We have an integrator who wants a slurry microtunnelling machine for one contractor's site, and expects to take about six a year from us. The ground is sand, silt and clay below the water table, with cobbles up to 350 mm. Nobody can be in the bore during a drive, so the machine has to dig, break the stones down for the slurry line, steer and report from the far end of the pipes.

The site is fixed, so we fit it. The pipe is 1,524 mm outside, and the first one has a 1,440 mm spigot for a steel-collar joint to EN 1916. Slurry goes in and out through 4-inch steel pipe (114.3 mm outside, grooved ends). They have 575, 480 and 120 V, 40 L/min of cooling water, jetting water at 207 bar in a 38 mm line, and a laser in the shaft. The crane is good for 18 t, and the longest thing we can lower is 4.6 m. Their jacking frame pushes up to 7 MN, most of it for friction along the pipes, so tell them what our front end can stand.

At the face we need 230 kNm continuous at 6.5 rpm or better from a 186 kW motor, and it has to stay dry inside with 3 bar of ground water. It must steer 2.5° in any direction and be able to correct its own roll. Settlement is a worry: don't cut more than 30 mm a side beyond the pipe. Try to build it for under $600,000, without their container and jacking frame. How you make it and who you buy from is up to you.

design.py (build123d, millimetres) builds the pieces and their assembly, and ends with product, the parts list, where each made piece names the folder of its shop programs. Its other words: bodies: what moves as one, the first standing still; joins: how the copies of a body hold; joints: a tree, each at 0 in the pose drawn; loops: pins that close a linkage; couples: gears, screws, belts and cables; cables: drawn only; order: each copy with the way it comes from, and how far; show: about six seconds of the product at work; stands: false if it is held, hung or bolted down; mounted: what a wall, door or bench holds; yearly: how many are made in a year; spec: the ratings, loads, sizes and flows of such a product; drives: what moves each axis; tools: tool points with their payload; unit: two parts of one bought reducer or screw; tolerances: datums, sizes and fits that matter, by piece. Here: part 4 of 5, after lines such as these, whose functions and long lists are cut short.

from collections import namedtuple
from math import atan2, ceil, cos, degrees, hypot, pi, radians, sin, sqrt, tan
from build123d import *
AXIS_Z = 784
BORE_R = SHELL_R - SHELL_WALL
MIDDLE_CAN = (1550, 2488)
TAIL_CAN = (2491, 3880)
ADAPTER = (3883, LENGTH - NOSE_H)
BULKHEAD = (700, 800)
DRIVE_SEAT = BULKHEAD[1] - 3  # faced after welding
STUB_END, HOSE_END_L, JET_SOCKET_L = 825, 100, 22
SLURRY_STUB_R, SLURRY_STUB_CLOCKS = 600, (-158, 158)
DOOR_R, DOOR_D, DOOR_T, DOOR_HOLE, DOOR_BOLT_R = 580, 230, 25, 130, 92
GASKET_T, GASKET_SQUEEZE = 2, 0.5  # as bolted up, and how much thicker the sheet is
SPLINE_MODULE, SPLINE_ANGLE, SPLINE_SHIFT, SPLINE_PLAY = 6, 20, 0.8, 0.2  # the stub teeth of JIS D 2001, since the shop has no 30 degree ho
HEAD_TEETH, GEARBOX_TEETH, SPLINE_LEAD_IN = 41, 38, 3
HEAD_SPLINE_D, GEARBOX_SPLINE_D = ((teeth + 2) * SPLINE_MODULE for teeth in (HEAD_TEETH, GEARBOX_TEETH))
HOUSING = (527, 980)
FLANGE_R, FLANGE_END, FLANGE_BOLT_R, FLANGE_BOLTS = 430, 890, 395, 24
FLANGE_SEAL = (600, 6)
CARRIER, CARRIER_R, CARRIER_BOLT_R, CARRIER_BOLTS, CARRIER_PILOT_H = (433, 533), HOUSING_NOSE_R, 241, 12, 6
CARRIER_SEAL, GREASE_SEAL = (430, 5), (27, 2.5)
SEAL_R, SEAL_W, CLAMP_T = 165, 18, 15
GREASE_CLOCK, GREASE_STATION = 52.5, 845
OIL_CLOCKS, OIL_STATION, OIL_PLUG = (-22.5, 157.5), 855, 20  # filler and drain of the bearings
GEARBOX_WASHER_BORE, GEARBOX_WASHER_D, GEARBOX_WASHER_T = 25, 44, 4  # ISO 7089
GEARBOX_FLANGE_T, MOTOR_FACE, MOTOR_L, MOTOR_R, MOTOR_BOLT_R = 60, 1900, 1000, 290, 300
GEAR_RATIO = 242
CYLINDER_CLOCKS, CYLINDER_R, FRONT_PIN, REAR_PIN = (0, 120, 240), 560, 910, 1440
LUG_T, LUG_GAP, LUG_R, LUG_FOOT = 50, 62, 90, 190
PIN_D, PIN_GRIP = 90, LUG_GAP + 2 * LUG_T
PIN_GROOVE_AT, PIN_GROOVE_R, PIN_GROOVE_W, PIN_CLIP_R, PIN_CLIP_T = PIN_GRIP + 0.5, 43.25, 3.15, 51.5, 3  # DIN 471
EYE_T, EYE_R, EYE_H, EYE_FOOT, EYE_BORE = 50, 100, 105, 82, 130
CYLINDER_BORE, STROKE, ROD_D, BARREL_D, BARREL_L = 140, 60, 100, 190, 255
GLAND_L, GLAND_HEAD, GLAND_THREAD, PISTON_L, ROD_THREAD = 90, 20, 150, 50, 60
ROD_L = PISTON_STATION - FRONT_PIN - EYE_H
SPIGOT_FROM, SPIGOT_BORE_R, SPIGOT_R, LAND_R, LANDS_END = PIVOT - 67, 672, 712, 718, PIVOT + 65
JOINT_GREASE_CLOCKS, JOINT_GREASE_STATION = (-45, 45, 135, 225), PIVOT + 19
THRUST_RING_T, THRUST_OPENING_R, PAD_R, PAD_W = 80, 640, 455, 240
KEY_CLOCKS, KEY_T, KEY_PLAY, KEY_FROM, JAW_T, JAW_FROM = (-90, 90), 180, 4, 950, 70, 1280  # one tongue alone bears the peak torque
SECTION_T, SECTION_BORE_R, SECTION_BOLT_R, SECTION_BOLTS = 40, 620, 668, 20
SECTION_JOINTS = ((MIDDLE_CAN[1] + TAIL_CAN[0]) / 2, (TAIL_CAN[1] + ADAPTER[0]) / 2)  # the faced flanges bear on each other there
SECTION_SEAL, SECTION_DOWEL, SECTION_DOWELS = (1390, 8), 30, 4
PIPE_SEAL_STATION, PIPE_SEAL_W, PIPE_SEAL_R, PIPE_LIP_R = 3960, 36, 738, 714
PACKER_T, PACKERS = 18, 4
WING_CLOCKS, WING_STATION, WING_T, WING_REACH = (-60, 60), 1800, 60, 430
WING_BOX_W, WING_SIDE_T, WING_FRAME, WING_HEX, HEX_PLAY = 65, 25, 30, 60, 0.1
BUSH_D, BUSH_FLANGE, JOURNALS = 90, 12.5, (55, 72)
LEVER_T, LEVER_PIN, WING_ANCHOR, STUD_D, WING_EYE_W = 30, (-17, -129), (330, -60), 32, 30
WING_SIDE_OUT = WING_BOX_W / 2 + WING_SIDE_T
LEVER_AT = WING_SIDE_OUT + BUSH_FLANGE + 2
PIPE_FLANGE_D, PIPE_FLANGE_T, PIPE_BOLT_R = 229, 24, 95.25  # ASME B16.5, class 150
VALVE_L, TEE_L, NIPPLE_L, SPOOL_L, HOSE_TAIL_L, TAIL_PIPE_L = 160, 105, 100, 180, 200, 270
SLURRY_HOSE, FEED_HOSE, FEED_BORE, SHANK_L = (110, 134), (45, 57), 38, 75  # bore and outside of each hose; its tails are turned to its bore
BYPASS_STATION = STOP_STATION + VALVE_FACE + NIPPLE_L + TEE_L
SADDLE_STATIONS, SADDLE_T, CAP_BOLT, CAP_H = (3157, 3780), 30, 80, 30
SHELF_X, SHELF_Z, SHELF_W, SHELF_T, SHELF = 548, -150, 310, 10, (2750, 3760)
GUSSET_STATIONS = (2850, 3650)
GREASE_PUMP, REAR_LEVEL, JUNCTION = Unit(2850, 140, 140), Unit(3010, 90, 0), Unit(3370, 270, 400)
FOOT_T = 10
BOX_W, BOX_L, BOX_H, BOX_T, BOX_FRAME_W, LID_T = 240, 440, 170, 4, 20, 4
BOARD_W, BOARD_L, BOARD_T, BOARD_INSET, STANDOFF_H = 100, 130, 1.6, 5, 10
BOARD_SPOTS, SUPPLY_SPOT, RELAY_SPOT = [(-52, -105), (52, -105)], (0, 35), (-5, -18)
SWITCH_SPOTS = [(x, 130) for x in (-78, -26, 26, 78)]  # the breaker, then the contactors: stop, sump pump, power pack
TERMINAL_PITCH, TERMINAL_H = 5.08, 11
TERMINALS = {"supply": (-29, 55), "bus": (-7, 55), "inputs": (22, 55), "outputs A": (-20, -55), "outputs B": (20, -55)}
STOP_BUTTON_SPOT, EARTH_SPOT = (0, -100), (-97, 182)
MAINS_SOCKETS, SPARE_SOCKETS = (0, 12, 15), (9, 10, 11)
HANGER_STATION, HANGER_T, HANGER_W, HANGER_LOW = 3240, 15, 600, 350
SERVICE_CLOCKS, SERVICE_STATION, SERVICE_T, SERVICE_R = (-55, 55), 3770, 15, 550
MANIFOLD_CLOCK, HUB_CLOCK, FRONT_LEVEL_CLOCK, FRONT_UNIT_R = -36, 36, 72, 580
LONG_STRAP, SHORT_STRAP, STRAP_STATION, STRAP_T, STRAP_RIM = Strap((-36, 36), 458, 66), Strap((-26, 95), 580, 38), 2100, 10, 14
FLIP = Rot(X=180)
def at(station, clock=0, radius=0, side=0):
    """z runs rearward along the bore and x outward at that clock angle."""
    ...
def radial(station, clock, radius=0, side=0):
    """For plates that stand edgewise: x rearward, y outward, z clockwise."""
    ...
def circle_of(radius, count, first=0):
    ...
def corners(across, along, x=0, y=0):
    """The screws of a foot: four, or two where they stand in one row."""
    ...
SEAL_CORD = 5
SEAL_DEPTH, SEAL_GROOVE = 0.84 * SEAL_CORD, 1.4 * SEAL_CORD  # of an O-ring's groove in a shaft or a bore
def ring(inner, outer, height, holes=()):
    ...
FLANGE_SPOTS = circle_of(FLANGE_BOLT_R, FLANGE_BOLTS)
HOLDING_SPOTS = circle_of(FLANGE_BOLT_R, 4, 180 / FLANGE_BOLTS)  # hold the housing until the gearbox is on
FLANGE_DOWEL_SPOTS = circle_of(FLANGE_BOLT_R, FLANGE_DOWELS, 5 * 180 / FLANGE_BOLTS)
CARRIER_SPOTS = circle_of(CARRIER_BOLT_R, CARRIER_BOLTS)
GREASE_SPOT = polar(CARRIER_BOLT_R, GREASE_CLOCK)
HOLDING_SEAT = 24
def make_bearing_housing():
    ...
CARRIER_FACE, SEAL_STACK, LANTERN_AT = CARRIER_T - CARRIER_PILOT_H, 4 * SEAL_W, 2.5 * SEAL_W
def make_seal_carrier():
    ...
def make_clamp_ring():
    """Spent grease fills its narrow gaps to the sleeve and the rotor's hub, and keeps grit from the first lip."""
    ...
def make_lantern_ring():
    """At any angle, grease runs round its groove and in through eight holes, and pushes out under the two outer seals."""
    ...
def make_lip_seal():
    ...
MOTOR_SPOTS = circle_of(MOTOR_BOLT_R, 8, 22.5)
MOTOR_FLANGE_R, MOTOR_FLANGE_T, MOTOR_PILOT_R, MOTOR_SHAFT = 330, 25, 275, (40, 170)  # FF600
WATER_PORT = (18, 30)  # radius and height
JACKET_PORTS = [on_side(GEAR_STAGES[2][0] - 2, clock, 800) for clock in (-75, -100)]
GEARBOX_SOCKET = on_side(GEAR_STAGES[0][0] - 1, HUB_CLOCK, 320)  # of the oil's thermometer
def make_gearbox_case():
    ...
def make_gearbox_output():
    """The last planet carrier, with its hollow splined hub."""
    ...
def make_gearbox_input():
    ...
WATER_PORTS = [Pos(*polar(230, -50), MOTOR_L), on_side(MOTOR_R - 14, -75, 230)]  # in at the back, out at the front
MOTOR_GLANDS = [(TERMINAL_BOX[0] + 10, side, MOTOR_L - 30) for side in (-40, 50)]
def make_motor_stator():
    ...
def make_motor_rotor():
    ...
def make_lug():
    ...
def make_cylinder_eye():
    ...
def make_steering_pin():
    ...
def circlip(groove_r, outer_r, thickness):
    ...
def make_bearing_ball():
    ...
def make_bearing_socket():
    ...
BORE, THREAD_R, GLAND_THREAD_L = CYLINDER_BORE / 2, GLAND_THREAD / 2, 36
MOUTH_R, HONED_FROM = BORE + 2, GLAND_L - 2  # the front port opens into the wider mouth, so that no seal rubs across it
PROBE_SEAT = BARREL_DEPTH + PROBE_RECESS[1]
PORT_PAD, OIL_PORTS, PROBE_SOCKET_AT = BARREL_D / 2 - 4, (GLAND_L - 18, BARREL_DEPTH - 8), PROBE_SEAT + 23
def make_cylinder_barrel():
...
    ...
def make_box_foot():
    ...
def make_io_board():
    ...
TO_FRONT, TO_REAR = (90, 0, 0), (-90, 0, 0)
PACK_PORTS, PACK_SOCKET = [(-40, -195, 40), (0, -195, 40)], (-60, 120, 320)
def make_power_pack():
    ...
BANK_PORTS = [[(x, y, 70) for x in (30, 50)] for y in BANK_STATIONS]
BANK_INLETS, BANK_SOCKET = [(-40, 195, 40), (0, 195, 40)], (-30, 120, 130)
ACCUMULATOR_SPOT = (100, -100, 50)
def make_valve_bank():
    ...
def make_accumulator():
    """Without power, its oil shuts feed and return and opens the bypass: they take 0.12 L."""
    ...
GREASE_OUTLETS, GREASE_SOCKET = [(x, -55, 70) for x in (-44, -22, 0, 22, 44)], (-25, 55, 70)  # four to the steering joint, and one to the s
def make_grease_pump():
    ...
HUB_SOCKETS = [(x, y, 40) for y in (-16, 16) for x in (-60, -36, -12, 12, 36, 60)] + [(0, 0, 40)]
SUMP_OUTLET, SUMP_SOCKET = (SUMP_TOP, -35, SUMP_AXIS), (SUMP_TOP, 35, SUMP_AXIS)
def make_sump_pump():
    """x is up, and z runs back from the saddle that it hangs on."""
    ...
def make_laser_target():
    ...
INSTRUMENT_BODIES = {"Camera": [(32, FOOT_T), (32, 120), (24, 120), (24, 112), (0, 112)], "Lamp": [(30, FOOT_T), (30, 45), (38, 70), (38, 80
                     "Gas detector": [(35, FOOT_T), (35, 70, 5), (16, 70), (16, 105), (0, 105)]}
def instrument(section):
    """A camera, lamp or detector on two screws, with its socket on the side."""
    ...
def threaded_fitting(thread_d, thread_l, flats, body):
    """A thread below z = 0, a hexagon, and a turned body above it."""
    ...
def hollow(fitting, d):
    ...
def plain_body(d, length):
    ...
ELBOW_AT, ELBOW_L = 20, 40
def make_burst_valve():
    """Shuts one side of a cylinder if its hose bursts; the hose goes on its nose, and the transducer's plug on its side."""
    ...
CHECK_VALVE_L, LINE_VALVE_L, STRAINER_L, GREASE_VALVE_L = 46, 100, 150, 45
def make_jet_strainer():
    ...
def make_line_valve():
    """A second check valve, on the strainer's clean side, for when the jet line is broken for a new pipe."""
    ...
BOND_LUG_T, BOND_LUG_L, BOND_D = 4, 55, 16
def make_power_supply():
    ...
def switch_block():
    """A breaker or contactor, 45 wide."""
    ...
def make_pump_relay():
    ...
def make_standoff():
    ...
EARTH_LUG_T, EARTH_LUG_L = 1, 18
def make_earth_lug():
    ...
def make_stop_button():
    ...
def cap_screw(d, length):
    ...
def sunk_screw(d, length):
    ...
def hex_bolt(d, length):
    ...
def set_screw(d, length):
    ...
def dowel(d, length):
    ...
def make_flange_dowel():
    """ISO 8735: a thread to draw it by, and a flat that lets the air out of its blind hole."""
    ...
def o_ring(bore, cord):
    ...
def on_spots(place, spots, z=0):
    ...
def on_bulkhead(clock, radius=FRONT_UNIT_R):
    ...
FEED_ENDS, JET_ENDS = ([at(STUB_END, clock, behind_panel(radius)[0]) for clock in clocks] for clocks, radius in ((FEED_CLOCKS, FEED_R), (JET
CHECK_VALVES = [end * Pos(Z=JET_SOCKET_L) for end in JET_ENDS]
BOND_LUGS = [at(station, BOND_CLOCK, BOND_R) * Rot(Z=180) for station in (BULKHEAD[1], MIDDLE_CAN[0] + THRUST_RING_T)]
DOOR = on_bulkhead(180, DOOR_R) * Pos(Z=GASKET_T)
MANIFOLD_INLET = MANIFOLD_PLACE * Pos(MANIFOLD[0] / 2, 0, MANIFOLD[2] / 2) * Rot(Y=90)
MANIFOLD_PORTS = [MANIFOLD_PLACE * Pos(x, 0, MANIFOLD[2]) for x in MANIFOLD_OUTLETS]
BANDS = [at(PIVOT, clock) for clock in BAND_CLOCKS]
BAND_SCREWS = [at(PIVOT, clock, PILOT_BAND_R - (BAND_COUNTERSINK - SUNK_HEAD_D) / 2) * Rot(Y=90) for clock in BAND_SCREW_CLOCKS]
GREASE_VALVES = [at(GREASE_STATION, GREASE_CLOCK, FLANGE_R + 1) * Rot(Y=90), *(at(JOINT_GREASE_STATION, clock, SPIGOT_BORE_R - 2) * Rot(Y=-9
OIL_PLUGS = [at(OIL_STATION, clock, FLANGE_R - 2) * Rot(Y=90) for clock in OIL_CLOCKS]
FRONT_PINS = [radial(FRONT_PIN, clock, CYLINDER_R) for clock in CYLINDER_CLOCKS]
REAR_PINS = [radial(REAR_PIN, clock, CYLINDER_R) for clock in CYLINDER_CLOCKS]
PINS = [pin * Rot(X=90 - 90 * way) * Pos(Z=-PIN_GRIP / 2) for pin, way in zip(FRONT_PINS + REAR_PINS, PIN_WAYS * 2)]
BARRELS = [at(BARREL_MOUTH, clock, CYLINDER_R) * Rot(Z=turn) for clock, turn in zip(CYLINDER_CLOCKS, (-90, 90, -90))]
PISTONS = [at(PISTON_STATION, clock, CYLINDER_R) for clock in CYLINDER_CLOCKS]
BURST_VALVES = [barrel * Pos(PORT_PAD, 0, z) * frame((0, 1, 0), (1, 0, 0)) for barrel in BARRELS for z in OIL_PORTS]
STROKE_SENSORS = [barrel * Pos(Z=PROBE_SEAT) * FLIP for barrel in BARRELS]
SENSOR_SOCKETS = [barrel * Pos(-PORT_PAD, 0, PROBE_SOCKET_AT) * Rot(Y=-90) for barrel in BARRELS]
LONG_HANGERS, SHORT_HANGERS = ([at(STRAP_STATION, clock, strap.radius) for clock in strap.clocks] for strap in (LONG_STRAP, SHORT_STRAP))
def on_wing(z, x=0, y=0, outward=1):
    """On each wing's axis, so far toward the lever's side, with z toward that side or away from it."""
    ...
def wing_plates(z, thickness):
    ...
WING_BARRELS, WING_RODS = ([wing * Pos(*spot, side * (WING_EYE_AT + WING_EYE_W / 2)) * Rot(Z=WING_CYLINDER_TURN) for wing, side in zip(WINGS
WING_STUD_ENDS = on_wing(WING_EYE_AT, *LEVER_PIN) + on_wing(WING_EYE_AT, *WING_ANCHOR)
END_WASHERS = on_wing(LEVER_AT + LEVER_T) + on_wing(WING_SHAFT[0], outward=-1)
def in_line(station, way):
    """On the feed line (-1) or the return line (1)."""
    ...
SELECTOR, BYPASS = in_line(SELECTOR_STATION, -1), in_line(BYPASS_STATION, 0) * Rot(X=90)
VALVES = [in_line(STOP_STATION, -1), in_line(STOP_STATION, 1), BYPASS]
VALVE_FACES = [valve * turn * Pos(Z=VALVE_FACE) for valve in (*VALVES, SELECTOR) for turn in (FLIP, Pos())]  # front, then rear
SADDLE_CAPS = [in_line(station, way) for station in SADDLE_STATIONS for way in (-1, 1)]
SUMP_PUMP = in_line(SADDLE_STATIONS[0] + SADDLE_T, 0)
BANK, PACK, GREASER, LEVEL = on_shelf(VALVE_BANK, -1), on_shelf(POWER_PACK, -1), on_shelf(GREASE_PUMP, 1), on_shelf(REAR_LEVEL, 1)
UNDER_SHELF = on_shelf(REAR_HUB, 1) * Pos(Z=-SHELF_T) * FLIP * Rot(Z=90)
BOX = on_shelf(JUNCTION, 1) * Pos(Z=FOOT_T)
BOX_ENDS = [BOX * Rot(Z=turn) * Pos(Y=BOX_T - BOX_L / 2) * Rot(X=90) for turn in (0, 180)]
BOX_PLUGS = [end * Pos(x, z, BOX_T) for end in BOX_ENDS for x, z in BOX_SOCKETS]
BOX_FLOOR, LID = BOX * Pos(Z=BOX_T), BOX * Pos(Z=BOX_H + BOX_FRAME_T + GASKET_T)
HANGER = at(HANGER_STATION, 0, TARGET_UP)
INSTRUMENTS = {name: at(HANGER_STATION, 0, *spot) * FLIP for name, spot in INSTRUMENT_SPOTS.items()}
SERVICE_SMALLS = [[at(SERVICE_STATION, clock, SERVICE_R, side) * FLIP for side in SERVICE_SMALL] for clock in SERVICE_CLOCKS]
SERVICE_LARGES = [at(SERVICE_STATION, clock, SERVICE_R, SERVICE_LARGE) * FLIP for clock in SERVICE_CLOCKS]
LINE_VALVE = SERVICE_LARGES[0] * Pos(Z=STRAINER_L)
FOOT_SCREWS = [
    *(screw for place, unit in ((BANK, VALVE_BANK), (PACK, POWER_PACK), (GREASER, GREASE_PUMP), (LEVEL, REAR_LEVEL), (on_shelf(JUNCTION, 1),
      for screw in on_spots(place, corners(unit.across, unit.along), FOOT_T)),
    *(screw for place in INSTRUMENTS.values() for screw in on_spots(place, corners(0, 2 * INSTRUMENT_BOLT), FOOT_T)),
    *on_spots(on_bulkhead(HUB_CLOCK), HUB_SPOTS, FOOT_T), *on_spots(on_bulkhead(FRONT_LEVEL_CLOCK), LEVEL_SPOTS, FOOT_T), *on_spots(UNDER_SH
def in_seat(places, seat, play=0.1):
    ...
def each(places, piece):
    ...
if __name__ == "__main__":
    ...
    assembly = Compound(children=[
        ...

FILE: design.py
        at(HOUSING[0]) * make_bearing_housing(),  # Bearing housing-1
        *each(OIL_PLUGS, set_screw(OIL_PLUG, 10)),  # Oil plug
        *each([at(DRIVE_SEAT + 0.3 * FLANGE_SEAL[1]), at(FLANGE_END - 0.3 * FLANGE_SEAL[1])], o_ring(*FLANGE_SEAL)),  # Flange seal
        at(HOUSING[0] + 0.3 * CARRIER_SEAL[1]) * o_ring(*CARRIER_SEAL),  # Carrier seal-1
        at(HOUSING[0] - 0.3 * GREASE_SEAL[1]) * Pos(GREASE_SPOT) * o_ring(*GREASE_SEAL),  # Grease seal-1
        at(CARRIER[0]) * make_seal_carrier(),  # Seal carrier-1
        *each([at(CARRIER[0] + k * SEAL_W) for k in (0, 1, 3)], make_lip_seal()),  # Lip seal
        at(CARRIER[0] + 2 * SEAL_W, GREASE_CLOCK) * make_lantern_ring(),  # Lantern ring-1
        at(CARRIER[0] + LANTERN_AT, GREASE_CLOCK, CARRIER_R - 1) * Rot(Y=90) * set_screw(12, 12),  # Grease plug-1
        at(CARRIER[0] - CLAMP_T) * make_clamp_ring(),  # Clamp ring-1
        *each([spot * FLIP for spot in on_spots(at(CARRIER[0] - CLAMP_T), CARRIER_SPOTS)], cap_screw(16, 140)),  # Carrier screw
        *each(on_spots(at(FLANGE_END - HOLDING_SEAT), HOLDING_SPOTS), cap_screw(20, 100)),  # Housing screw
        *each(on_spots(at(DRIVE_SEAT - 30), FLANGE_DOWEL_SPOTS), make_flange_dowel()),  # Flange dowel
        at(FLANGE_END) * make_gearbox_case(),  # Gearbox case-1
        at(FLANGE_END) * make_gearbox_output(),  # Gearbox output-1
        at(FLANGE_END) * make_gearbox_input(),  # Gearbox input-1
        *each(on_spots(at(FLANGE_END + GEARBOX_FLANGE_T), FLANGE_SPOTS), ring(GEARBOX_WASHER_BORE / 2, GEARBOX_WASHER_D / 2, GEARBOX_WASHER_T)),  # Gearbox washer
        *each(on_spots(at(FLANGE_END + GEARBOX_FLANGE_T + GEARBOX_WASHER_T), FLANGE_SPOTS), hex_bolt(24, 190)),  # Gearbox bolt
        at(MOTOR_FACE) * make_motor_stator(),  # Motor stator-1
        at(MOTOR_FACE) * make_motor_rotor(),  # Motor rotor-1
        *each(on_spots(at(MOTOR_FACE + MOTOR_FLANGE_T), MOTOR_SPOTS), hex_bolt(20, 60)),  # Motor bolt

        *each([pin * Rot(Z=turn) * Pos(Z=z) for pins, turn in ((FRONT_PINS, 180), (REAR_PINS, 0)) for pin in pins for z in (-PIN_GRIP / 2, LUG_GAP / 2)], make_lug()),  # Lug
        *each(PINS, make_steering_pin()),  # Steering pin
        *each([pin * Pos(Z=PIN_GROOVE_AT + 0.05) for pin in PINS], circlip(PIN_GROOVE_R, PIN_CLIP_R, PIN_CLIP_T)),  # Pin circlip
        *each(FRONT_PINS + REAR_PINS, make_bearing_ball()),  # Bearing ball
        *each(FRONT_PINS + REAR_PINS, make_bearing_socket()),  # Bearing socket
        *each([pin * Rot(Z=turn) * Pos(Z=-EYE_T / 2) for pins, turn in ((FRONT_PINS, 0), (REAR_PINS, 180)) for pin in pins], make_cylinder_eye()),  # Cylinder eye
        *each(BARRELS, make_cylinder_barrel()),  # Cylinder barrel
        *each(BARRELS, make_cylinder_gland()),  # Cylinder gland
        *each([at(FRONT_PIN + EYE_H, clock, CYLINDER_R) for clock in CYLINDER_CLOCKS], make_piston_rod()),  # Piston rod
        *each(PISTONS, make_piston()),  # Piston
        *each([piston * Pos(0, ROD_THREAD / 2 + 35, LOCK_AT) * Rot(X=-90) for piston in PISTONS], set_screw(8, 35)),  # Piston screw
        *each([piston * Pos(Z=SEAL_GROOVE / 2) for piston in PISTONS], o_ring(2 * NECK_R - 1, SEAL_CORD)),  # Neck seal
        *each(in_seat(PISTONS, PISTON_SEAL, 0.2), make_piston_seal()),  # Piston seal
        *each(in_seat(PISTONS, PISTON_GUIDES[0]) + in_seat(PISTONS, PISTON_GUIDES[1]), guide_ring(PISTON_GUIDES[0], BORE - 0.03)),  # Piston guide
        *each(in_seat(BARRELS, GLAND_SEAL, BACK_UP_T + SEAL_GROOVE / 2), o_ring(135, SEAL_CORD)),  # Bore seal
        *each(in_seat(BARRELS, GLAND_SEAL, 0), ring(GLAND_SEAL.floor, MOUTH_R, BACK_UP_T)),  # Back-up ring
        *each(in_seat(BARRELS, ROD_GUIDE), guide_ring(ROD_GUIDE, ROD_D / 2 + 0.03)),  # Rod guide
        *each(in_seat(BARRELS, ROD_SEAL), make_rod_seal()),  # Rod seal
        *each(in_seat(BARRELS, SCRAPER), make_scraper()),  # Scraper
        *each(BURST_VALVES, make_burst_valve()),  # Burst valve
        *each(STROKE_SENSORS, make_stroke_sensor()),  # Stroke sensor
        *each([piston * Pos(Z=ROD_END - ROD_L - MAGNET_L) for piston in PISTONS], make_position_magnet()),  # Position magnet
        *each(SENSOR_SOCKETS, threaded_fitting(12, 9, 17, plain_body(14, 18))),  # Sensor socket
        *each([radial(KEY_FROM, clock, KEY_FOOT_R, -KEY_T / 2) for clock in KEY_CLOCKS], make_torque_arm()),  # Torque arm
        *each([radial(JAW_FROM + JAW_L / 2, clock, JAW_FOOT_R) * Rot(Y=turn) * Pos(Z=KEY_T / 2 + KEY_PLAY) for clock in KEY_CLOCKS for turn in (180, 0)], make_torque_jaw()),  # Torque jaw
        at(SPIGOT_FROM) * make_spigot(),  # Spigot-1
        *each(BANDS, make_pilot_band()),  # Pilot band
        *each(BAND_SCREWS, sunk_screw(8, 25)),  # Band screw
        *each([at(SPIGOT_FROM + seat.start + 0.5) for seat in JOINT_SEAL_SEATS], make_joint_seal()),  # Joint seal
        at(MIDDLE_CAN[0]) * make_thrust_ring(),  # Thrust ring-1
        *each([radial(MIDDLE_CAN[0] + THRUST_RING_T, clock, THRUST_GUSSET_R, side) for clock in CYLINDER_CLOCKS for side in (-PIN_GRIP / 2, LUG_GAP / 2)], make_thrust_gusset()),  # Thrust gusset

        at(MIDDLE_CAN[0]) * make_middle_can(),  # Middle can-1
        at(TAIL_CAN[0]) * make_tail_can(),  # Tail can-1
        at(ADAPTER[0]) * make_adapter_ring(),  # Adapter ring-1
        *each([at(joint - SECTION_T) for joint in SECTION_JOINTS], make_tapped_flange()),  # Tapped flange
        *each(map(at, SECTION_JOINTS), make_plain_flange()),  # Plain flange
        *each([at(joint - 0.3 * SECTION_SEAL[1]) for joint in SECTION_JOINTS], o_ring(*SECTION_SEAL)),  # Section seal
        *each([bolt for joint in SECTION_JOINTS for bolt in on_spots(at(joint + SECTION_T), SECTION_SPOTS)], hex_bolt(20, 80)),  # Section bolt
        *each([pin for joint in SECTION_JOINTS for pin in on_spots(at(joint - SECTION_T + 5), SECTION_DOWEL_SPOTS)], dowel(SECTION_DOWEL, 70)),  # Alignment pin
        *each([at(SECTION_JOINTS[1] + SECTION_T, 360 * k / PACKERS) for k in range(PACKERS)], make_packer()),  # Packer
        at(PIPE_SEAL_STATION) * make_pipe_seal(),  # Pipe seal-1
        *each(LONG_HANGERS, make_long_hanger()),  # Long hanger
        *each(SHORT_HANGERS, make_short_hanger()),  # Short hanger
        *each(LONG_HANGERS, grommet(LONG_STRAP)),  # Large grommet
        *each(SHORT_HANGERS, grommet(SHORT_STRAP)),  # Small grommet

        *each(wing_plates(-WING_T / 2, WING_T), make_wing()),  # Wing
        *each(wing_plates(-WING_BOX_W / 2, WING_BOX_W), make_pocket_frame()),  # Pocket frame
        *each(wing_plates(WING_BOX_W / 2, WING_SIDE_T) + wing_plates(-WING_SIDE_OUT, WING_SIDE_T), make_pocket_side()),  # Pocket side
        *each(on_wing(0), make_wing_shaft()),  # Wing shaft
        *each(on_wing(WING_BOX_W / 2), make_large_bush()),  # Large bush
        *each(on_wing(-WING_BOX_W / 2, outward=-1), make_small_bush()),  # Small bush
        *each(on_wing(WING_BOX_W / 2 + BUSH_SEAL_AT + SEAL_GROOVE / 2), o_ring(JOURNALS[1] - 1, SEAL_CORD)),  # Large wing seal
        *each(on_wing(-WING_BOX_W / 2 - BUSH_SEAL_AT - SEAL_GROOVE / 2), o_ring(JOURNALS[0] - 1, SEAL_CORD)),  # Small wing seal
        *each(wing_plates(LEVER_AT, LEVER_T), make_wing_lever()),  # Wing lever
        *each(END_WASHERS, make_end_washer()),  # End washer
        *each([washer * Pos(Z=END_WASHER_T) for washer in END_WASHERS], hex_bolt(16, 30)),  # End bolt
        *each(WING_STUD_ENDS[:2], make_lever_stud()),  # Lever stud
        *each(WING_STUD_ENDS[2:], make_anchor_stud()),  # Anchor stud
        *each([stud * Pos(Z=CLIP_AT + 0.05) for stud in WING_STUD_ENDS], circlip(CLIP_R, 20, 1.5)),  # Stud circlip
        *each(WING_BARRELS, make_wing_barrel()),  # Wing barrel
        *each(WING_RODS, make_wing_rod()),  # Wing rod

        *each(VALVES, valve_body(False)),  # Valve body
        *each([*VALVES[:2], BYPASS * Rot(X=90)], valve_ball(False)),  # Valve ball
        SELECTOR * valve_body(True),  # Selector body-1
        SELECTOR * valve_ball(True),  # Selector ball-1
        *each([face * Pos(Z=-GASKET_T) for face in VALVE_FACES], make_pipe_gasket()),  # Pipe gasket
        *each(VALVE_FACES, make_pipe_flange()),  # Pipe flange
        *each([bolt for face in VALVE_FACES for bolt in on_spots(face, PIPE_SPOTS, PIPE_FLANGE_T)], hex_bolt(16, 45)),  # Pipe bolt
        *each([VALVE_FACES[k] for k in (1, 3, 4, 5)], make_pipe_nipple()),  # Pipe nipple
        VALVE_FACES[7] * make_pipe_spool(),  # Pipe spool-1
        *each([in_line(BYPASS_STATION, way) * Rot(Z=90 + 90 * way) for way in (-1, 1)], make_pipe_tee()),  # Pipe tee
        *each([in_line(BYPASS_STATION + TEE_L, way) for way in (-1, 1)], make_tail_pipe()),  # Tail pipe
        *each([in_line(station, 0) for station in SADDLE_STATIONS], make_pipe_saddle()),  # Pipe saddle
        *each(SADDLE_CAPS, make_saddle_cap()),  # Saddle cap
        *each([cap * Pos(hole.at) * Rot(Y=90) for cap in SADDLE_CAPS for hole in CAP_HOLES], cap_screw(12, 55)),  # Cap screw
        SUMP_PUMP * make_sump_pump(),  # Sump pump-1
        *each([spot * FLIP for spot in on_spots(SUMP_PUMP, SUMP_SPOTS, -SADDLE_T)], cap_screw(10, 45)),  # Sump screw

        Pos(-SHELF_X, SHELF[0], AXIS_Z + SHELF_Z - SHELF_T) * make_left_shelf(),  # Left shelf-1
        Pos(SHELF_X, SHELF[0], AXIS_Z + SHELF_Z - SHELF_T) * make_right_shelf(),  # Right shelf-1
        *each([at(station, 0, SHELF_Z - SHELF_T, way * SHELF_X) * Rot(X=90 - 90 * way) * Pos(Z=-SHELF_T / 2) for way in (-1, 1) for station in GUSSET_STATIONS], make_shelf_gusset()),  # Shelf gusset
        BANK * make_valve_bank(),  # Valve bank-1
        BANK * Pos(ACCUMULATOR_SPOT) * make_accumulator(),  # Accumulator-1
        PACK * make_power_pack(),  # Power pack-1
        GREASER * make_grease_pump(),  # Grease pump-1

        *each(FOOT_SCREWS, cap_screw(8, 20)),  # Foot screw
        HANGER * make_target_hanger(),  # Target hanger-1
        HANGER * Pos(Z=HANGER_T) * make_laser_target(),  # Laser target-1
        *each([spot * FLIP for spot in on_spots(HANGER, TARGET_SPOTS)], cap_screw(10, 30)),  # Target screw
        INSTRUMENTS["Camera"] * instrument(INSTRUMENT_BODIES["Camera"]),  # Camera-1
        INSTRUMENTS["Lamp"] * instrument(INSTRUMENT_BODIES["Lamp"]),  # Lamp-1
        INSTRUMENTS["Gas detector"] * instrument(INSTRUMENT_BODIES["Gas detector"]),  # Gas detector-1
        *each([at(SERVICE_STATION, clock, SERVICE_R) for clock in SERVICE_CLOCKS], make_service_panel()),  # Service panel
        *each(SERVICE_SMALLS[0], hollow(threaded_fitting(36, 50, 46, plain_body(32, 45)), 22)),  # Water coupling
        SERVICE_SMALLS[1][0] * threaded_fitting(36, 40, 46, plain_body(24, 45)),  # Data socket-1
        SERVICE_SMALLS[1][1] * threaded_fitting(36, 40, 46, plain_body(44, 45)),  # Service socket-1
        SERVICE_SMALLS[1][2] * threaded_fitting(36, 40, 46, plain_body(34, 45)),  # Heater socket-1
        SERVICE_LARGES[0] * make_jet_strainer(),  # Jet strainer-1
        LINE_VALVE * make_line_valve(),  # Line valve-1
        SERVICE_LARGES[1] * threaded_fitting(63, 60, 75, plain_body(74, 110)),  # Motor socket-1

        BOX * make_box_trough(),  # Box trough-1
        *each(BOX_ENDS, make_box_end()),  # Box end
        BOX * Pos(Z=BOX_H) * make_box_frame(),  # Box frame-1
        *each(on_spots(BOX, corners(0, JUNCTION.along), -FOOT_T), make_box_foot()),  # Box foot
        LID * Pos(Z=-GASKET_T) * make_lid_gasket(),  # Lid gasket-1
        LID * make_box_lid(),  # Box lid-1
        *each(on_spots(LID, LID_SPOTS, LID_T), cap_screw(6, 14)),  # Lid screw
        LID * Pos(*STOP_BUTTON_SPOT, LID_T) * make_stop_button(),  # Stop button-1
        *each([plug for k, plug in enumerate(BOX_PLUGS) if k not in MAINS_SOCKETS + SPARE_SOCKETS], threaded_fitting(20, 14, 26, plain_body(20, 24))),  # Box socket
        *each([BOX_PLUGS[k] for k in MAINS_SOCKETS], threaded_fitting(20, 14, 32, plain_body(30, 24))),  # Mains socket
        *each([BOX_PLUGS[k] for k in SPARE_SOCKETS], threaded_fitting(20, 8, 24, plain_body(20, 7))),  # Blanking plug
        BOX_FLOOR * Pos(EARTH_SPOT) * make_earth_lug(),  # Earth lug-1
        *each(on_spots(BOX_FLOOR, STANDOFF_SPOTS), make_standoff()),  # Standoff
        *each(on_spots(BOX_FLOOR, BOARD_SPOTS, STANDOFF_H), make_io_board()),  # IO board
        BOX_FLOOR * Pos(SUPPLY_SPOT) * make_power_supply(),  # Power supply-1
        BOX_FLOOR * Pos(SWITCH_SPOTS[0]) * switch_block(),  # Breaker-1
        BOX_FLOOR * Pos(SWITCH_SPOTS[1]) * switch_block(),  # Stop contactor-1
        *each(on_spots(BOX_FLOOR, SWITCH_SPOTS[2:]), switch_block()),  # Contactor
        BOX_FLOOR * Pos(RELAY_SPOT) * make_pump_relay(),  # Pump relay-1
        *each(on_spots(BOX_FLOOR, STANDOFF_SPOTS, STANDOFF_H + BOARD_T) + on_spots(BOX_FLOOR, SUPPLY_SCREWS + SWITCH_SCREWS + RELAY_SCREWS, 4)
              + on_spots(BOX_FLOOR, [EARTH_SPOT], EARTH_LUG_T), cap_screw(4, 8)),  # Box screw
    ])


# ---------------------------------------------------------------- cables and hoses

# Supply and stop circuit
#   575 V, 225 A: breaker and inverter in the surface container -> Motor socket -> head motor, 3 x 95 mm2 and earth.
#   Earth:        that cable's earth core meets the rear shield at the Motor socket's shell and the front shield at the motor's frame; a 70 mm2 strap bonds the two across the joint.
#   120 V, 3 A:   container -> Heater socket -> the motor's heater, with the pair for its thermistors.
#   480 V, 6 A:   container -> Service socket -> junction box -> Breaker -> stop contactor -> two motor contactors -> power pack (1.5 kW) and sump pump (0.4 kW).
#                 Its earth core goes to the lug on the box's floor.
#   24 V, 10 A:   Power supply, fed between breaker and stop contactor -> logic, bus and lamp on both IO boards (1.5 A, fused at 2 A), and the Pump relay's fused contact -> grease pump (2.1 A).
#   24 V, run:    the first IO board's supply terminal -> the stop contactor's fourth pole -> the outputs of both IO boards (2 A, fused at 3 A). Each board reads that rail, and so reports a stop.
#   IO boards:    twelve 0.5 A outputs each, for 15 valve coils, 2 contactor coils and the relay's coil; four 4-20 mA inputs, for the gas detector, the rear inclinometer and the grease pressure.
#   Bus:          four cores (+24 V, 0 V, the RS-485 pair) from the boards to both hubs and the laser target; the camera takes its 24 V there too. Data socket -> container.
#   Front hub:    three stroke sensors, six cylinder pressures, slurry pressure, the front inclinometer and the gear oil's temperature, on one trunk across the joint.
#   Rear hub:     two limit switches on each of the four slurry valves and both wings.
#   Stop button:  one contact, in series with the console's button, drops the stop contactor; the other opens the inverter's enable loop, through the data cable.
#                 Pumps and all coils are then dead: cylinders and wings stay locked, and the slurry valves spring to bypass.
#   Sockets:      each voltage has a shell size of its own, so that no plug fits a socket of another.
#   Oil, 500 bar: power pack -> valve bank -> three steering cylinders; through the bank's reducer, at 240 bar, two wings, four slurry valves and the accumulator; two hoses each.
#   Water:        40 L/min -> motor's jacket -> gearbox's jacket -> back; it takes 17 kW away and warms by 6 K.
#   Grease:       five 200 bar pistons meter it, one to the shaft's seals and one to each quarter of the steering joint; the longest hose takes 16 bar.
#                 A valve at each seal holds the pressure there under 8 bar on the shaft and 5 in the joint; the pump's transducer shows a dry or burst line to the shaft.
#   Jets:         strainer -> check valve -> manifold -> a check valve on each of the four tubes, so that nothing runs back from the face.

FRONT, REAR, BEND = "front shield", "rear shield", 5  # bends, in diameters
HOSE, WATER, POWER, SIGNAL = "black rubber", "#1f5fae rubber", "#d86a10 rubber", "#d8c020 rubber"
LOW_VOLTS, EARTH = "red rubber", "green and yellow rubber"


def spot(side, height, station):
    return Vector(side, station, AXIS_Z + height)


def ring_way(radius, first, last, station):
    steps = ceil(abs(last - first) / 30)
    return [at(station, first + (last - first) * k / steps, radius).position for k in range(steps + 1)]


def out_of(place, mouth=(0, 0, 0), turn=(0, 0, 0), height=14):
    """The mouth of a socket or port, with z pointing out of it."""
    return place * Location(mouth, turn) * Pos(Z=height)


def beyond(mouth, distance):
    return (mouth * Pos(Z=distance)).position


def lay(d, finish, *stops):
    """From one mouth round the corners to another. A body's name says what carries the stops after it; between two bodies it hangs free."""
    bodies, places, body = [], [], REAR
    for stop in stops:
        if isinstance(stop, str):
            body = stop
        else:
            bodies.append(body)
            places.append(stop.position if isinstance(stop, Location) else stop)
    ways = [(b - a).normalized() for a, b in zip(places, places[1:])]
    room = [(b - a).length * (0.92 if k in (0, len(ways) - 1) else 0.48) for k, (a, b) in enumerate(zip(places, places[1:]))]
    through = [(bodies[0], places[0], ways[0])]
    for k, (before, after) in enumerate(zip(ways, ways[1:]), 1):
        reach = min(BEND * d * max(tan(radians(before.get_angle(after)) / 2), 0.3), room[k - 1], room[k])
        if bodies[k - 1] == bodies[k]:
            through.append((bodies[k], places[k] - before * reach, before))
        if bodies[k + 1] == bodies[k]:
            through.append((bodies[k], places[k] + after * reach, after))
    through.append((bodies[-1], places[-1], ways[-1]))
    return {"d": d, "finish": finish, "through": [[body, [round(v, 1) for v in place], [round(v, 3) for v in heading]] for body, place, heading in through]}


def through(hanger, first, last, lane=(0, 0)):
    """Straight through a hose hanger's eye, from one station to another."""
    return [(hanger * Pos(*lane, station - STRAP_STATION)).position for station in (first, last)]


def leaving(mouth, distance):
    return mouth, beyond(mouth, distance)


def entering(mouth, distance):
    return beyond(mouth, distance), mouth


PLUGS = [out_of(plug, height=24) for plug in BOX_PLUGS]
COUPLINGS, SERVICE_PLUGS = ([out_of(fitting, height=45) for fitting in panel] for panel in SERVICE_SMALLS)
HEATER_GLAND, POWER_GLAND = (out_of(at(MOTOR_FACE), gland, height=40) for gland in MOTOR_GLANDS)
MOTOR_WATER, JACKET_WATER = ([out_of(at(station) * port, height=WATER_PORT[1]) for port in ports] for station, ports in ((MOTOR_FACE, WATER_PORTS), (FLANGE_END, JACKET_PORTS)))
LANES = circle_of(7, 2, 90)  # of the two lines that share a hanger
EYEPIECES = {name: out_of(place, (-INSTRUMENT_BODIES[name][0][0] + 2, 0, 30), (0, -90, 0)) for name, place in INSTRUMENTS.items()}
SERVICE_LINES = [
    lay(44, POWER, *leaving(out_of(SERVICE_LARGES[1], height=110), 130), spot(330, 170, 3330), FRONT, *entering(POWER_GLAND, 110)),
    lay(14, POWER, *leaving(SERVICE_PLUGS[2], 130), spot(250, 60, 3330), FRONT, *entering(HEATER_GLAND, 70)),
    lay(28, WATER, *leaving(COUPLINGS[1], 120), spot(-280, 190, 3400), FRONT, *entering(MOTOR_WATER[0], 90)),
    lay(28, WATER, FRONT, *leaving(MOTOR_WATER[1], 95), *entering(JACKET_WATER[0], 140)),
    lay(28, WATER, *leaving(COUPLINGS[0], 130), spot(-380, 155, 3400), FRONT, at(2950, -100, 305).position, at(2200, -100, 305).position, at(1950, -100, 370).position,
        *entering(JACKET_WATER[1], 120)),
    lay(28, HOSE, *leaving(out_of(SUMP_PUMP, SUMP_OUTLET, (0, 90, 0)), 200), spot(-150, 200, 3450), *entering(COUPLINGS[2], 130)),
    lay(16, POWER, *leaving(SERVICE_PLUGS[1], 65), spot(400, 150, 3685), *entering(PLUGS[15], 70)),
    lay(10, SIGNAL, *leaving(SERVICE_PLUGS[0], 55), spot(360, 120, 3715), *entering(PLUGS[14], 105))]
BOX_LINES = [
    lay(12, POWER, *leaving(PLUGS[12], 56), *ring_way(660, 80, -55, 3670), *entering(out_of(PACK, PACK_SOCKET), 70)),
    lay(14, SIGNAL, *leaving(PLUGS[8], 86), *ring_way(630, 85, -55, 3700), spot(-575, 380, 3200), *entering(out_of(BANK, BANK_SOCKET), 150)),
    lay(10, SIGNAL, *leaving(PLUGS[13], 45), spot(585, 150, 3640), spot(550, 340, 3500), *entering(out_of(HANGER, (0, 95, HANGER_T + 100), TO_REAR), 140)),
    lay(10, POWER, *leaving(PLUGS[0], 50), spot(130, -150, 3100), *entering(out_of(SUMP_PUMP, SUMP_SOCKET, (0, 90, 0)), 150)),
    lay(8, SIGNAL, PLUGS[1], out_of(GREASER, GREASE_SOCKET, TO_REAR)),
    lay(6, SIGNAL, *leaving(PLUGS[2], 30), *entering(out_of(LEVEL, (0, 0, FOOT_T + 35)), 45)),
    lay(8, SIGNAL, *leaving(PLUGS[5], 45), spot(510, 260, 3080), spot(0, 430, 3100), *entering(EYEPIECES["Gas detector"], 50)),
    lay(8, SIGNAL, *leaving(PLUGS[6], 45), spot(555, 275, 3080), spot(0, 500, 3130), *entering(EYEPIECES["Camera"], 38)),
    lay(8, SIGNAL, *leaving(PLUGS[7], 45), spot(600, 290, 3080), *entering(EYEPIECES["Lamp"], 50))]

HUB = [out_of(on_bulkhead(HUB_CLOCK), socket) for socket in HUB_SOCKETS]
STROKE_PLUGS = [out_of(socket, height=18) for socket in SENSOR_SOCKETS]
PRESSURE_PLUGS = [out_of(valve, (0, 10, 30), TO_REAR, 16) for valve in BURST_VALVES]
LOOM_R, LOOM_FROM, LOOM_PITCH = 385, 1050, 9


def round_gearbox(socket, clock, *end):
    """A sensor's lead, from the hub along the loom on the gearbox."""
    station, first = LOOM_FROM + LOOM_PITCH * (socket % 6), HUB_CLOCK + (10 if clock > HUB_CLOCK else -10)
    return lay(6, SIGNAL, FRONT, *leaving(HUB[socket], station - HUB[socket].position.Y), *ring_way(LOOM_R, first, clock, station), *end)


def to_transducer(k):
    plug, cylinder = PRESSURE_PLUGS[k], k // 2
    inward = (at(0).position - at(0, CYLINDER_CLOCKS[cylinder], 1).position) * 70
    return f"barrel {cylinder + 1}", beyond(plug, 25) + inward, *entering(plug, 25)


SENSOR_LINES = [
    lay(10, SIGNAL, *leaving(PLUGS[4], 60), spot(450, 20, 2950), spot(450, 20, 2720), *through(SHORT_HANGERS[1], 2450, 1800, LANES[1]), spot(520, 130, 1560), FRONT, *entering(HUB[11], 300)),
    lay(6, SIGNAL, FRONT, *leaving(HUB[10], 90), at(945, 54, 660).position, *entering(out_of(on_bulkhead(FRONT_LEVEL_CLOCK), (0, 0, FOOT_T + 35)), 85)),
    round_gearbox(6, 170, *entering(out_of(DOOR, height=DOOR_T + 80), 140)),
    round_gearbox(9, 85, "barrel 2", *entering(STROKE_PLUGS[1], 30)), round_gearbox(8, 130, *to_transducer(2)), round_gearbox(7, 115, *to_transducer(3)),
    lay(6, SIGNAL, FRONT, *leaving(HUB[5], 260), "barrel 1", *entering(STROKE_PLUGS[0], 40)), round_gearbox(4, -10, *to_transducer(0)), round_gearbox(3, 5, *to_transducer(1)),
    round_gearbox(2, -85, "barrel 3", *entering(STROKE_PLUGS[2], 30)), round_gearbox(1, -130, *to_transducer(4)), round_gearbox(0, -115, *to_transducer(5)),
    lay(6, SIGNAL, FRONT, *leaving(HUB[12], 300), *entering(out_of(at(FLANGE_END) * GEARBOX_SOCKET), 40)),
    *(lay(2, SIGNAL, f"barrel {k + 1}", *leaving(out_of(sensor, turn=(180, 0, 0)), PROBE_SOCKET_AT - PROBE_SEAT - 14), out_of(socket, height=-9))
      for k, (sensor, socket) in enumerate(zip(STROKE_SENSORS, SENSOR_SOCKETS)))]

LOWER_HUB = [out_of(UNDER_SHELF, socket) for socket in HUB_SOCKETS]
RETURN_SWITCH, BYPASS_SWITCH, FEED_SWITCH, SELECTOR_SWITCH = (out_of(valve, ACTUATOR_SOCKET) for valve in (VALVES[1], BYPASS, VALVES[0], SELECTOR))
WING_SWITCHES = [out_of(barrel, WING_SOCKET, TO_REAR) for barrel in WING_BARRELS]
SWITCH_LINES = [
    lay(10, SIGNAL, *leaving(PLUGS[3], 45), spot(600, -115, 3062), spot(365, -115, 3062), spot(365, -290, 3060), spot(470, -330, 3200), *entering(LOWER_HUB[12], 110)),
    lay(6, SIGNAL, *leaving(LOWER_HUB[6], 40), *entering(RETURN_SWITCH, 50)),
    lay(6, SIGNAL, *leaving(LOWER_HUB[7], 55), spot(400, -280, 3490), spot(-120, -280, 3510), *entering(BYPASS_SWITCH, 50)),
    lay(6, SIGNAL, *leaving(LOWER_HUB[8], 70), spot(400, -300, 3470), spot(-150, -300, 3480), *entering(FEED_SWITCH, 60)),
    lay(6, SIGNAL, *leaving(LOWER_HUB[9], 55), spot(-150, -280, 3140), *entering(SELECTOR_SWITCH, 60)),
    lay(6, SIGNAL, *leaving(LOWER_HUB[10], 40), spot(-400, -310, 3170), spot(-470, -290, 2700), spot(-560, -120, 2450), spot(-560, 20, 2150), "wing barrel 1", *entering(WING_SWITCHES[0], 60)),
    lay(6, SIGNAL, *leaving(LOWER_HUB[11], 40), spot(420, -260, 3000), spot(470, -240, 2700), spot(520, -120, 2450), spot(470, -20, 2100), "wing barrel 2", *entering(WING_SWITCHES[1], 60))]

OIL_HOSE = 12
BANK_MOUTHS = [[out_of(BANK, port) for port in pair] for pair in BANK_PORTS]  # the outer port, then the inner one
CYLINDER_MOUTHS = [out_of(valve, height=45) for valve in BURST_VALVES]
WING_MOUTHS = [[out_of(barrel, (x, WING_PORT_R, 0), TO_REAR, 20) for x in WING_PORTS] for barrel in WING_BARRELS]
ACTUATOR_MOUTHS = [[out_of(valve, (ACTUATOR_X + 20, y, 0), (0, 90, 0), 35) for y in ACTUATOR_PORTS] for valve in (SELECTOR, VALVES[1], BYPASS, VALVES[0])]


def from_bank(section, port, station):
    """Up from the bank, each section over the one ahead of it, and forward to that station."""
    mouth, corner = leaving(BANK_MOUTHS[section][port], 55 + 18 * section)
    return mouth, corner, Vector(corner.X, station, corner.Z)


def behind(mouth, distance, station):
    corner = beyond(mouth, distance)
    return Vector(corner.X, station, corner.Z)


def oil_lines(k):
    """One hose of each pair."""
    top, right, left = CYLINDER_MOUTHS[k::2]
    stub, shift = 75 - 20 * k, 20 * k
    return [
        lay(OIL_HOSE, HOSE, *from_bank(0, k, 2400), behind(left, stub, 1750), behind(left, stub, 1500), "barrel 3", *entering(left, stub)),
        lay(OIL_HOSE, HOSE, *from_bank(1, k, 2250), spot(-340 + shift, -330 + shift, 1760), spot(300, -330 + shift, 1740), behind(right, stub, 1680), behind(right, stub, 1500),
            "barrel 2", *entering(right, stub)),
        lay(OIL_HOSE, HOSE, *from_bank(2, k, top.position.Y), spot(-335, 200, top.position.Y), "barrel 1", *entering(top, 150)),
        lay(OIL_HOSE, HOSE, *from_bank(3, k, WING_MOUTHS[0][1 - k].position.Y + 200), "wing barrel 1", *entering(WING_MOUTHS[0][1 - k], 55)),
        lay(OIL_HOSE, HOSE, *from_bank(4, k, 2400 - shift), spot(-335, 440, 2400 - shift), spot(335, 440, 2360 - shift), spot(500 - shift, 130, 2330 - shift),
            spot(480 - 2 * shift, 60, WING_MOUTHS[1][1 - k].position.Y + 180), "wing barrel 2", *entering(WING_MOUTHS[1][1 - k], 55)),
        *(lay(OIL_HOSE, HOSE, *leaving(BANK_MOUTHS[5 + j][k], 110 - 35 * k + 18 * (j == 3)), *entering(mouths[1 - k], 190 - 50 * k)) for j, mouths in enumerate(ACTUATOR_MOUTHS)),
        lay(16, HOSE, out_of(PACK, PACK_PORTS[k], TO_FRONT), out_of(BANK, BANK_INLETS[k], TO_REAR))]


STUB_MOUTHS = [at(BULKHEAD[0] - 10 + HOSE_TAIL_L, clock, SLURRY_STUB_R) for clock in SLURRY_STUB_CLOCKS]
TAIL_MOUTHS = [out_of(VALVE_FACES[k], height=HOSE_TAIL_L) for k in (6, 2)]
SLURRY_BOWS = spot(0, -540, 1870), spot(20, -410, 2000)  # the two hoses bow to the middle, one over the other, with slack for the cylinders' whole stroke
FEED_MOUTHS, JET_MOUTHS = [out_of(end, height=HOSE_END_L) for end in FEED_ENDS], [out_of(valve, height=CHECK_VALVE_L) for valve in CHECK_VALVES]
SELECTOR_MOUTHS = [out_of(SELECTOR, (0, y, 0), (180, 0, 0), 90) for y in SIDE_OUTLETS]
JET_NIPPLES, GREASE_MOUTHS = [out_of(nipple, height=30) for nipple in MANIFOLD_PORTS], [out_of(valve, height=GREASE_VALVE_L) for valve in GREASE_VALVES]
PUMP_MOUTHS = [out_of(GREASER, outlet, TO_FRONT) for outlet in GREASE_OUTLETS]


def joint_grease_line(k):
    """Round the wall behind the wings' pockets, forward along it, and in through the thrust ring."""
    clock, mouth, wall_r = JOINT_GREASE_CLOCKS[k], GREASE_MOUTHS[k + 1], BORE_R - 12
    first, station = 75 if clock < 90 else 120, 2390 if abs(clock - 90) > 90 else 2340
    return lay(10, HOSE, *leaving(PUMP_MOUTHS[k], PUMP_MOUTHS[k].position.Y - station), *ring_way(wall_r, first, clock, station), at(1800, clock, wall_r).position,
               behind(mouth, 45, 1670), *entering(mouth, 45))


FLUID_LINES = [
    *(lay(SLURRY_HOSE[1], HOSE, *leaving(tail, tail.position.Y - 2500), bow, FRONT, *entering(stub, 250)) for bow, tail, stub in zip(SLURRY_BOWS, TAIL_MOUTHS, STUB_MOUTHS)),
    lay(FEED_HOSE[1], HOSE, *leaving(SELECTOR_MOUTHS[0], 170), spot(-370, -230, 2600), spot(-420, 110, 2480), *through(LONG_HANGERS[0], 2330, 1600), FRONT, *entering(FEED_MOUTHS[0], 150)),
    lay(FEED_HOSE[1], HOSE, *leaving(SELECTOR_MOUTHS[1], 150), spot(200, -380, 2640), spot(420, -110, 2530), spot(380, 240, 2420), *through(LONG_HANGERS[1], 2250, 1600),
        FRONT, *entering(FEED_MOUTHS[1], 150)),
    lay(28, WATER, *leaving(out_of(LINE_VALVE, height=LINE_VALVE_L), 430), *through(SHORT_HANGERS[0], 2600, 1600), FRONT,
        *entering(out_of(MANIFOLD_INLET, (0, 0, ELBOW_AT), (0, -90, 0), ELBOW_L), 250)),
    lay(16, WATER, FRONT, *leaving(JET_NIPPLES[0], 80), *entering(JET_MOUTHS[1], 85)),
    lay(16, WATER, FRONT, *leaving(JET_NIPPLES[1], 160), *ring_way(675, -20, 5, 1040), *entering(JET_MOUTHS[2], 165)),
    lay(16, WATER, FRONT, *leaving(JET_NIPPLES[2], 125), *ring_way(420, -15, 70, 1010), *entering(JET_MOUTHS[3], 105)),
    lay(16, WATER, FRONT, *leaving(JET_NIPPLES[3], 100), at(990, -62, 490).position, *entering(JET_MOUTHS[0], 95)),
    lay(10, HOSE, *leaving(PUMP_MOUTHS[-1], 150), *through(SHORT_HANGERS[1], 2250, 1800, LANES[0]), spot(500, 40, 1560),
        FRONT, behind(GREASE_MOUTHS[0], 45, 1150), *entering(GREASE_MOUTHS[0], 45)),
    *map(joint_grease_line, range(len(JOINT_GREASE_CLOCKS)))]
FRONT_BOND, REAR_BOND = (out_of(lug, (BOND_LUG_L, 0, BOND_D / 2 + 1), (0, 90, 0), 0) for lug in BOND_LUGS)
EARTH_STRAP = lay(BOND_D, EARTH, *leaving(REAR_BOND, 70), behind(REAR_BOND, 70, 1480), FRONT, behind(FRONT_BOND, 70, 980), *entering(FRONT_BOND, 70))


def in_box(x, y, z):
    return (BOX * Pos(x, y, z)).position


def terminal(board, name, pole=0):
    return BOX_FLOOR * Pos(BOARD_SPOTS[board]) * Pos(TERMINALS[name]) * Pos(pole * TERMINAL_PITCH, 0, STANDOFF_H + BOARD_T + TERMINAL_H)


def switch_pole(k, x, y):
    return BOX_FLOOR * Pos(SWITCH_SPOTS[k]) * Pos(x, y, 84)


def supply_pole(x, y):
    return BOX_FLOOR * Pos(SUPPLY_SPOT) * Pos(x, y, 99)


def relay_pole(x):
    return BOX_FLOOR * Pos(RELAY_SPOT) * Pos(x, 0, RELAY_H)


def wire(d, finish, start, rise_by, end, drop_by):
    return lay(d, finish, *leaving(start, rise_by), *entering(end, drop_by))


INNER_PLUGS = [out_of(plug, turn=(180, 0, 0)) for plug in BOX_PLUGS]
STOP_POLES = [out_of(LID, (STOP_BUTTON_SPOT[0] + x, STOP_BUTTON_SPOT[1] + y, LID_T), (180, 0, 0), 45) for x, y in ((-4, 3), (4, 3), (0, -5))]
BANK_WIRES = ((0, "outputs A", [in_box(-72, -120, 48)]), (0, "outputs B", [in_box(-32, -115, 60)]), (1, "outputs B", []))
BOX_WIRES = [
    wire(5, POWER, INNER_PLUGS[15], 25, switch_pole(0, 0, 15), 27), wire(5, POWER, switch_pole(0, -10, -15), 45, supply_pole(-60, 20), 30),
    wire(5, POWER, switch_pole(0, 5, -15), 25, switch_pole(1, -14, -15), 25),
    wire(5, POWER, switch_pole(1, 14, -15), 25, switch_pole(2, 0, -15), 25), wire(5, POWER, switch_pole(1, 14, 0), 45, switch_pole(3, 0, 0), 45),
    wire(5, POWER, switch_pole(3, 0, 15), 27, INNER_PLUGS[12], 25),
    lay(5, POWER, *leaving(switch_pole(2, 0, 15), 65), in_box(-95, 60, 150), in_box(-100, -100, 100), *entering(INNER_PLUGS[0], 30)),
    lay(3, EARTH, *leaving(INNER_PLUGS[15] * Pos(X=6), 12), in_box(-52, 184, 85), *entering(out_of(BOX_FLOOR * Pos(EARTH_SPOT), (EARTH_LUG_L, 0, 2.5), (0, 90, 0), 0), 22)),
    *(wire(4, LOW_VOLTS, supply_pole(x, -20), 25, terminal(board, "supply", 1), 100) for board, x in enumerate((-60, 30))),
    lay(3, LOW_VOLTS, *leaving(terminal(0, "supply", -0.5), 90), in_box(-75, 70, 117), *entering(switch_pole(1, -7, -20), 32)),
    *(lay(3, LOW_VOLTS, *leaving(switch_pole(1, x, 5), 50), in_box(over, 60, 138), *entering(terminal(board, "supply", -1.5), 111)) for board, (x, over) in enumerate(((-17, -70), (-2, 10)))),
    lay(4, SIGNAL, *leaving(INNER_PLUGS[14] * Pos(X=-3), 18), in_box(-30, 150, 162), in_box(-45, 0, 162), *entering(terminal(0, "bus", -1), 110)),
    lay(4, SIGNAL, *leaving(INNER_PLUGS[14] * Pos(X=3), 18), in_box(-10, 150, 135), in_box(-10, 100, 170), in_box(-10, 0, 170), in_box(32, -70, 170), *entering(INNER_PLUGS[6], 25)),
    lay(4, SIGNAL, *leaving(INNER_PLUGS[13], 18), in_box(30, 150, 162), in_box(45, 0, 162), *entering(terminal(1, "bus", 0.7), 110)),
    lay(4, SIGNAL, *leaving(terminal(0, "bus", 1), 22), in_box(-40, -75, 48), in_box(20, -75, 48), *entering(terminal(1, "bus", -1), 22)),

    wire(4, SIGNAL, terminal(0, "bus"), 75, INNER_PLUGS[4], 40), wire(4, SIGNAL, terminal(0, "inputs"), 70, INNER_PLUGS[5], 40), wire(4, SIGNAL, terminal(1, "inputs"), 60, INNER_PLUGS[2], 25),
    wire(4, SIGNAL, terminal(1, "bus"), 45, INNER_PLUGS[3], 25), wire(3, LOW_VOLTS, terminal(1, "bus", 1.5), 85, INNER_PLUGS[6] * Pos(X=6), 20),
    wire(4, LOW_VOLTS, terminal(1, "inputs", -2), 85, INNER_PLUGS[7], 18), wire(3, SIGNAL, terminal(1, "inputs", 2), 68, INNER_PLUGS[1] * Pos(Y=6), 20),
    wire(3, LOW_VOLTS, terminal(1, "outputs A", 1), 58, relay_pole(10), 25),
    wire(4, LOW_VOLTS, supply_pole(-5, -20), 16, relay_pole(0), 60), wire(4, LOW_VOLTS, relay_pole(-16), 20, INNER_PLUGS[1], 25),
    *(lay(3, LOW_VOLTS, *leaving(terminal(1, "outputs A", k - 4), 84 + 8 * k), in_box(50 * k - 76, 60, 110 + 8 * k), *entering(switch_pole(k, 14, -20), 22 + 8 * k)) for k in (2, 3)),
    *(lay(5, SIGNAL, *leaving(terminal(board, name), 22 + 12 * k), *way_in, in_box(107, -110, 48 + 12 * k), in_box(107, 168, 48 + 12 * k),
          *entering(INNER_PLUGS[8] * Pos(Y=6 - 6 * k), 20)) for k, (board, name, way_in) in enumerate(BANK_WIRES)),
    lay(3, LOW_VOLTS, *leaving(STOP_POLES[0], 18), in_box(-20, -20, 125), *entering(switch_pole(1, 0, -20), 50)),
    lay(3, LOW_VOLTS, *leaving(STOP_POLES[1], 18), in_box(10, -30, 125), *entering(supply_pole(10, -20), 25)),
    wire(3, LOW_VOLTS, switch_pole(1, 8, 20), 21, INNER_PLUGS[14] * Pos(-5, 5), 20),
    lay(3, SIGNAL, *leaving(STOP_POLES[2], 28), in_box(-36, -60, 111), in_box(-36, 170, 109), *entering(INNER_PLUGS[14] * Pos(Y=6), 14))]
CABLES = SERVICE_LINES + BOX_LINES + SENSOR_LINES + SWITCH_LINES + oil_lines(0) + oil_lines(1) + FLUID_LINES + [EARTH_STRAP] + BOX_WIRES


# ---------------------------------------------------------------- product

S355, S235, C45, ALLOY, BRONZE, RUBBER = "structural steel S355", "mild steel S235", "steel C45", "alloy steel 42CrMo4", "phosphor bronze", "rubber NBR"
WEAR_STEEL = "wear steel 450 HB"
GREY, WHITE, RED, NAVY = "#b4c0b8 paint", "#f0f3ec paint", "#e0200e paint", "#1c2a52 paint"
BLUE, YELLOW, DARK, BRIGHT, BLACK = "#1f5fae paint", "#e0b020 paint", "dark grey paint", "steel", "black rubber"

MADE = [
    (S355, WHITE, "Spoke cross, Pick holder, Cone ring, Throat ring, Cone gusset, Feed tube, Jet tube, Bulkhead, "
                  "Door, Seal carrier, Clamp ring, Lug, Torque arm, Torque jaw, Thrust ring, Thrust gusset, Tapped flange, Plain flange, Pocket frame, Pocket side"),
    (WEAR_STEEL, WHITE, "Rim, Crusher arm, Sweeper arm, Cone panel, Jet panel, Feed panel, Port panel, Cone rib"),
    (S355, GREY, "Nose can, Skirt can, Shell plug, Middle can, Tail can, Adapter ring, Spigot, Eye boss"),
    (S355, YELLOW, "Cylinder eye, Wing lever"),
    (S235, WHITE, "Pipe saddle, Left shelf, Right shelf, Shelf gusset, Target hanger, Service panel, Long hanger, Short hanger"),
    (S235, DARK, "Hose tail, Tail pipe, Pipe nipple, Pipe spool, Saddle cap"),
    (S235, GREY, "Box trough, Box end, Box frame, Box foot, Box lid"),
    (S235, "zinc steel", "End washer, Jet manifold"),
    ("cast steel", WHITE, "Nose, Bearing housing"),
    (ALLOY, RED, "Drag tooth"),
    (ALLOY, YELLOW, "Cylinder barrel"),
    (ALLOY, WHITE, "Crusher rotor, Anchor stud"),
    (ALLOY, BRIGHT, "Drive shaft, Wear sleeve, Thrust collar, Steering pin, Wing shaft, Lever stud"),
    (C45, BRIGHT, "Bearing spacer"),
    (C45, "chrome", "Piston rod"),
    ("ductile iron", BRIGHT, "Cylinder gland, Piston"),
    (WEAR_STEEL, NAVY, "Wear bar, Long wear bar"),
    (WEAR_STEEL, GREY, "Wing"),
    ("stainless steel 420", "stainless steel", "Jet nozzle"),
    (BRONZE, "bronze", "Lantern ring, Pilot band, Large bush, Small bush"),
    (RUBBER, BLACK, "Door gasket, Pipe gasket, Lid gasket"),
    ("plywood", "plywood", "Packer"),
    ("FR4", "green plastic", "IO board"),
]
STANDARD = {  # every screw is set with thread locker
    "Nose screw": "ISO4762 M16x100", "Carrier screw": "ISO4762 M16x140", "Housing screw": "ISO4762 M20x100", "Manifold screw": "ISO4762 M8x65", "Clip screw": "ISO4762 M8x16",
    "Band screw": "ISO10642 M8x25", "Cap screw": "ISO4762 M12x55", "Sump screw": "ISO4762 M10x45", "Foot screw": "ISO4762 M8x20", "Target screw": "ISO4762 M10x30", "Lid screw": "ISO4762 M6x14",
    "Box screw": "ISO4762 M4x8", "Door bolt": "ISO4017 M16x50", "Motor bolt": "ISO4017 M20x60", "Section bolt": "ISO4017 M20x80",
    "Gearbox bolt": "ISO4017 M24x190 12.9",  # unplated, tightened to 300 kN: the gearbox's flange grips the housing by friction, on bare, degreased faces
    "End bolt": "ISO4017 M16x30", "Pipe bolt": "ISO4017 M16x45", "Grease plug": "ISO4026 M12x12", "Bond bolt": "ISO4017 M12x25", "Alignment pin": "ISO2338 30x70",
    "Flange seal": "ORING 600x6", "Carrier seal": "ORING 430x5", "Grease seal": "ORING 27x2.5", "Large wing seal": "ORING 71x5", "Small wing seal": "ORING 54x5", "Piston screw": "ISO4026 M8x35",
    "Section seal": "ORING 1390x8", "Hub seal": "ORING 281x5", "Nose seal": "ORING 210x5",
}


def screwed(male, d, pitch, start, end):
    return {"male": male, "d": d, "pitch": pitch, "from": [0, 0, start], "to": [0, 0, end]}


def female(holes):
    return [{"male": False, "d": h.tap, "pitch": h.pitch, "from": list(h.at), "to": list(Vector(h.at) + Vector(h.along) * h.thread)} for h in holes if h.tap]


def bought(name, kilograms, finish=BRIGHT, threads=(), material="steel"):
    return {"bought": name, "grams": round(1000 * kilograms), "finish": finish, "material": material, **({"threads": list(threads)} if threads else {})}


GEARBOX = (f"three-stage planetary gearbox {GEAR_RATIO}:1, 289 kNm, hollow output splined to JIS D 2001, {GEARBOX_SPLINE_D} x {GEARBOX_TEETH} x {SPLINE_MODULE}, "
           "with a water jacket for 10 kW and an oil thermometer")
MOTOR = "water-cooled induction motor 575 V 186 kW 1780 rpm, with heater and thermistors"
BALL_VALVE = "ball valve 4 inch class 150 with hydraulic actuator and limit switches"
SELECTOR_VALVE = f"three-way {BALL_VALVE}"
WING_CYLINDER = "hydraulic cylinder 50/28 x 40, 240 bar, with limit switches"
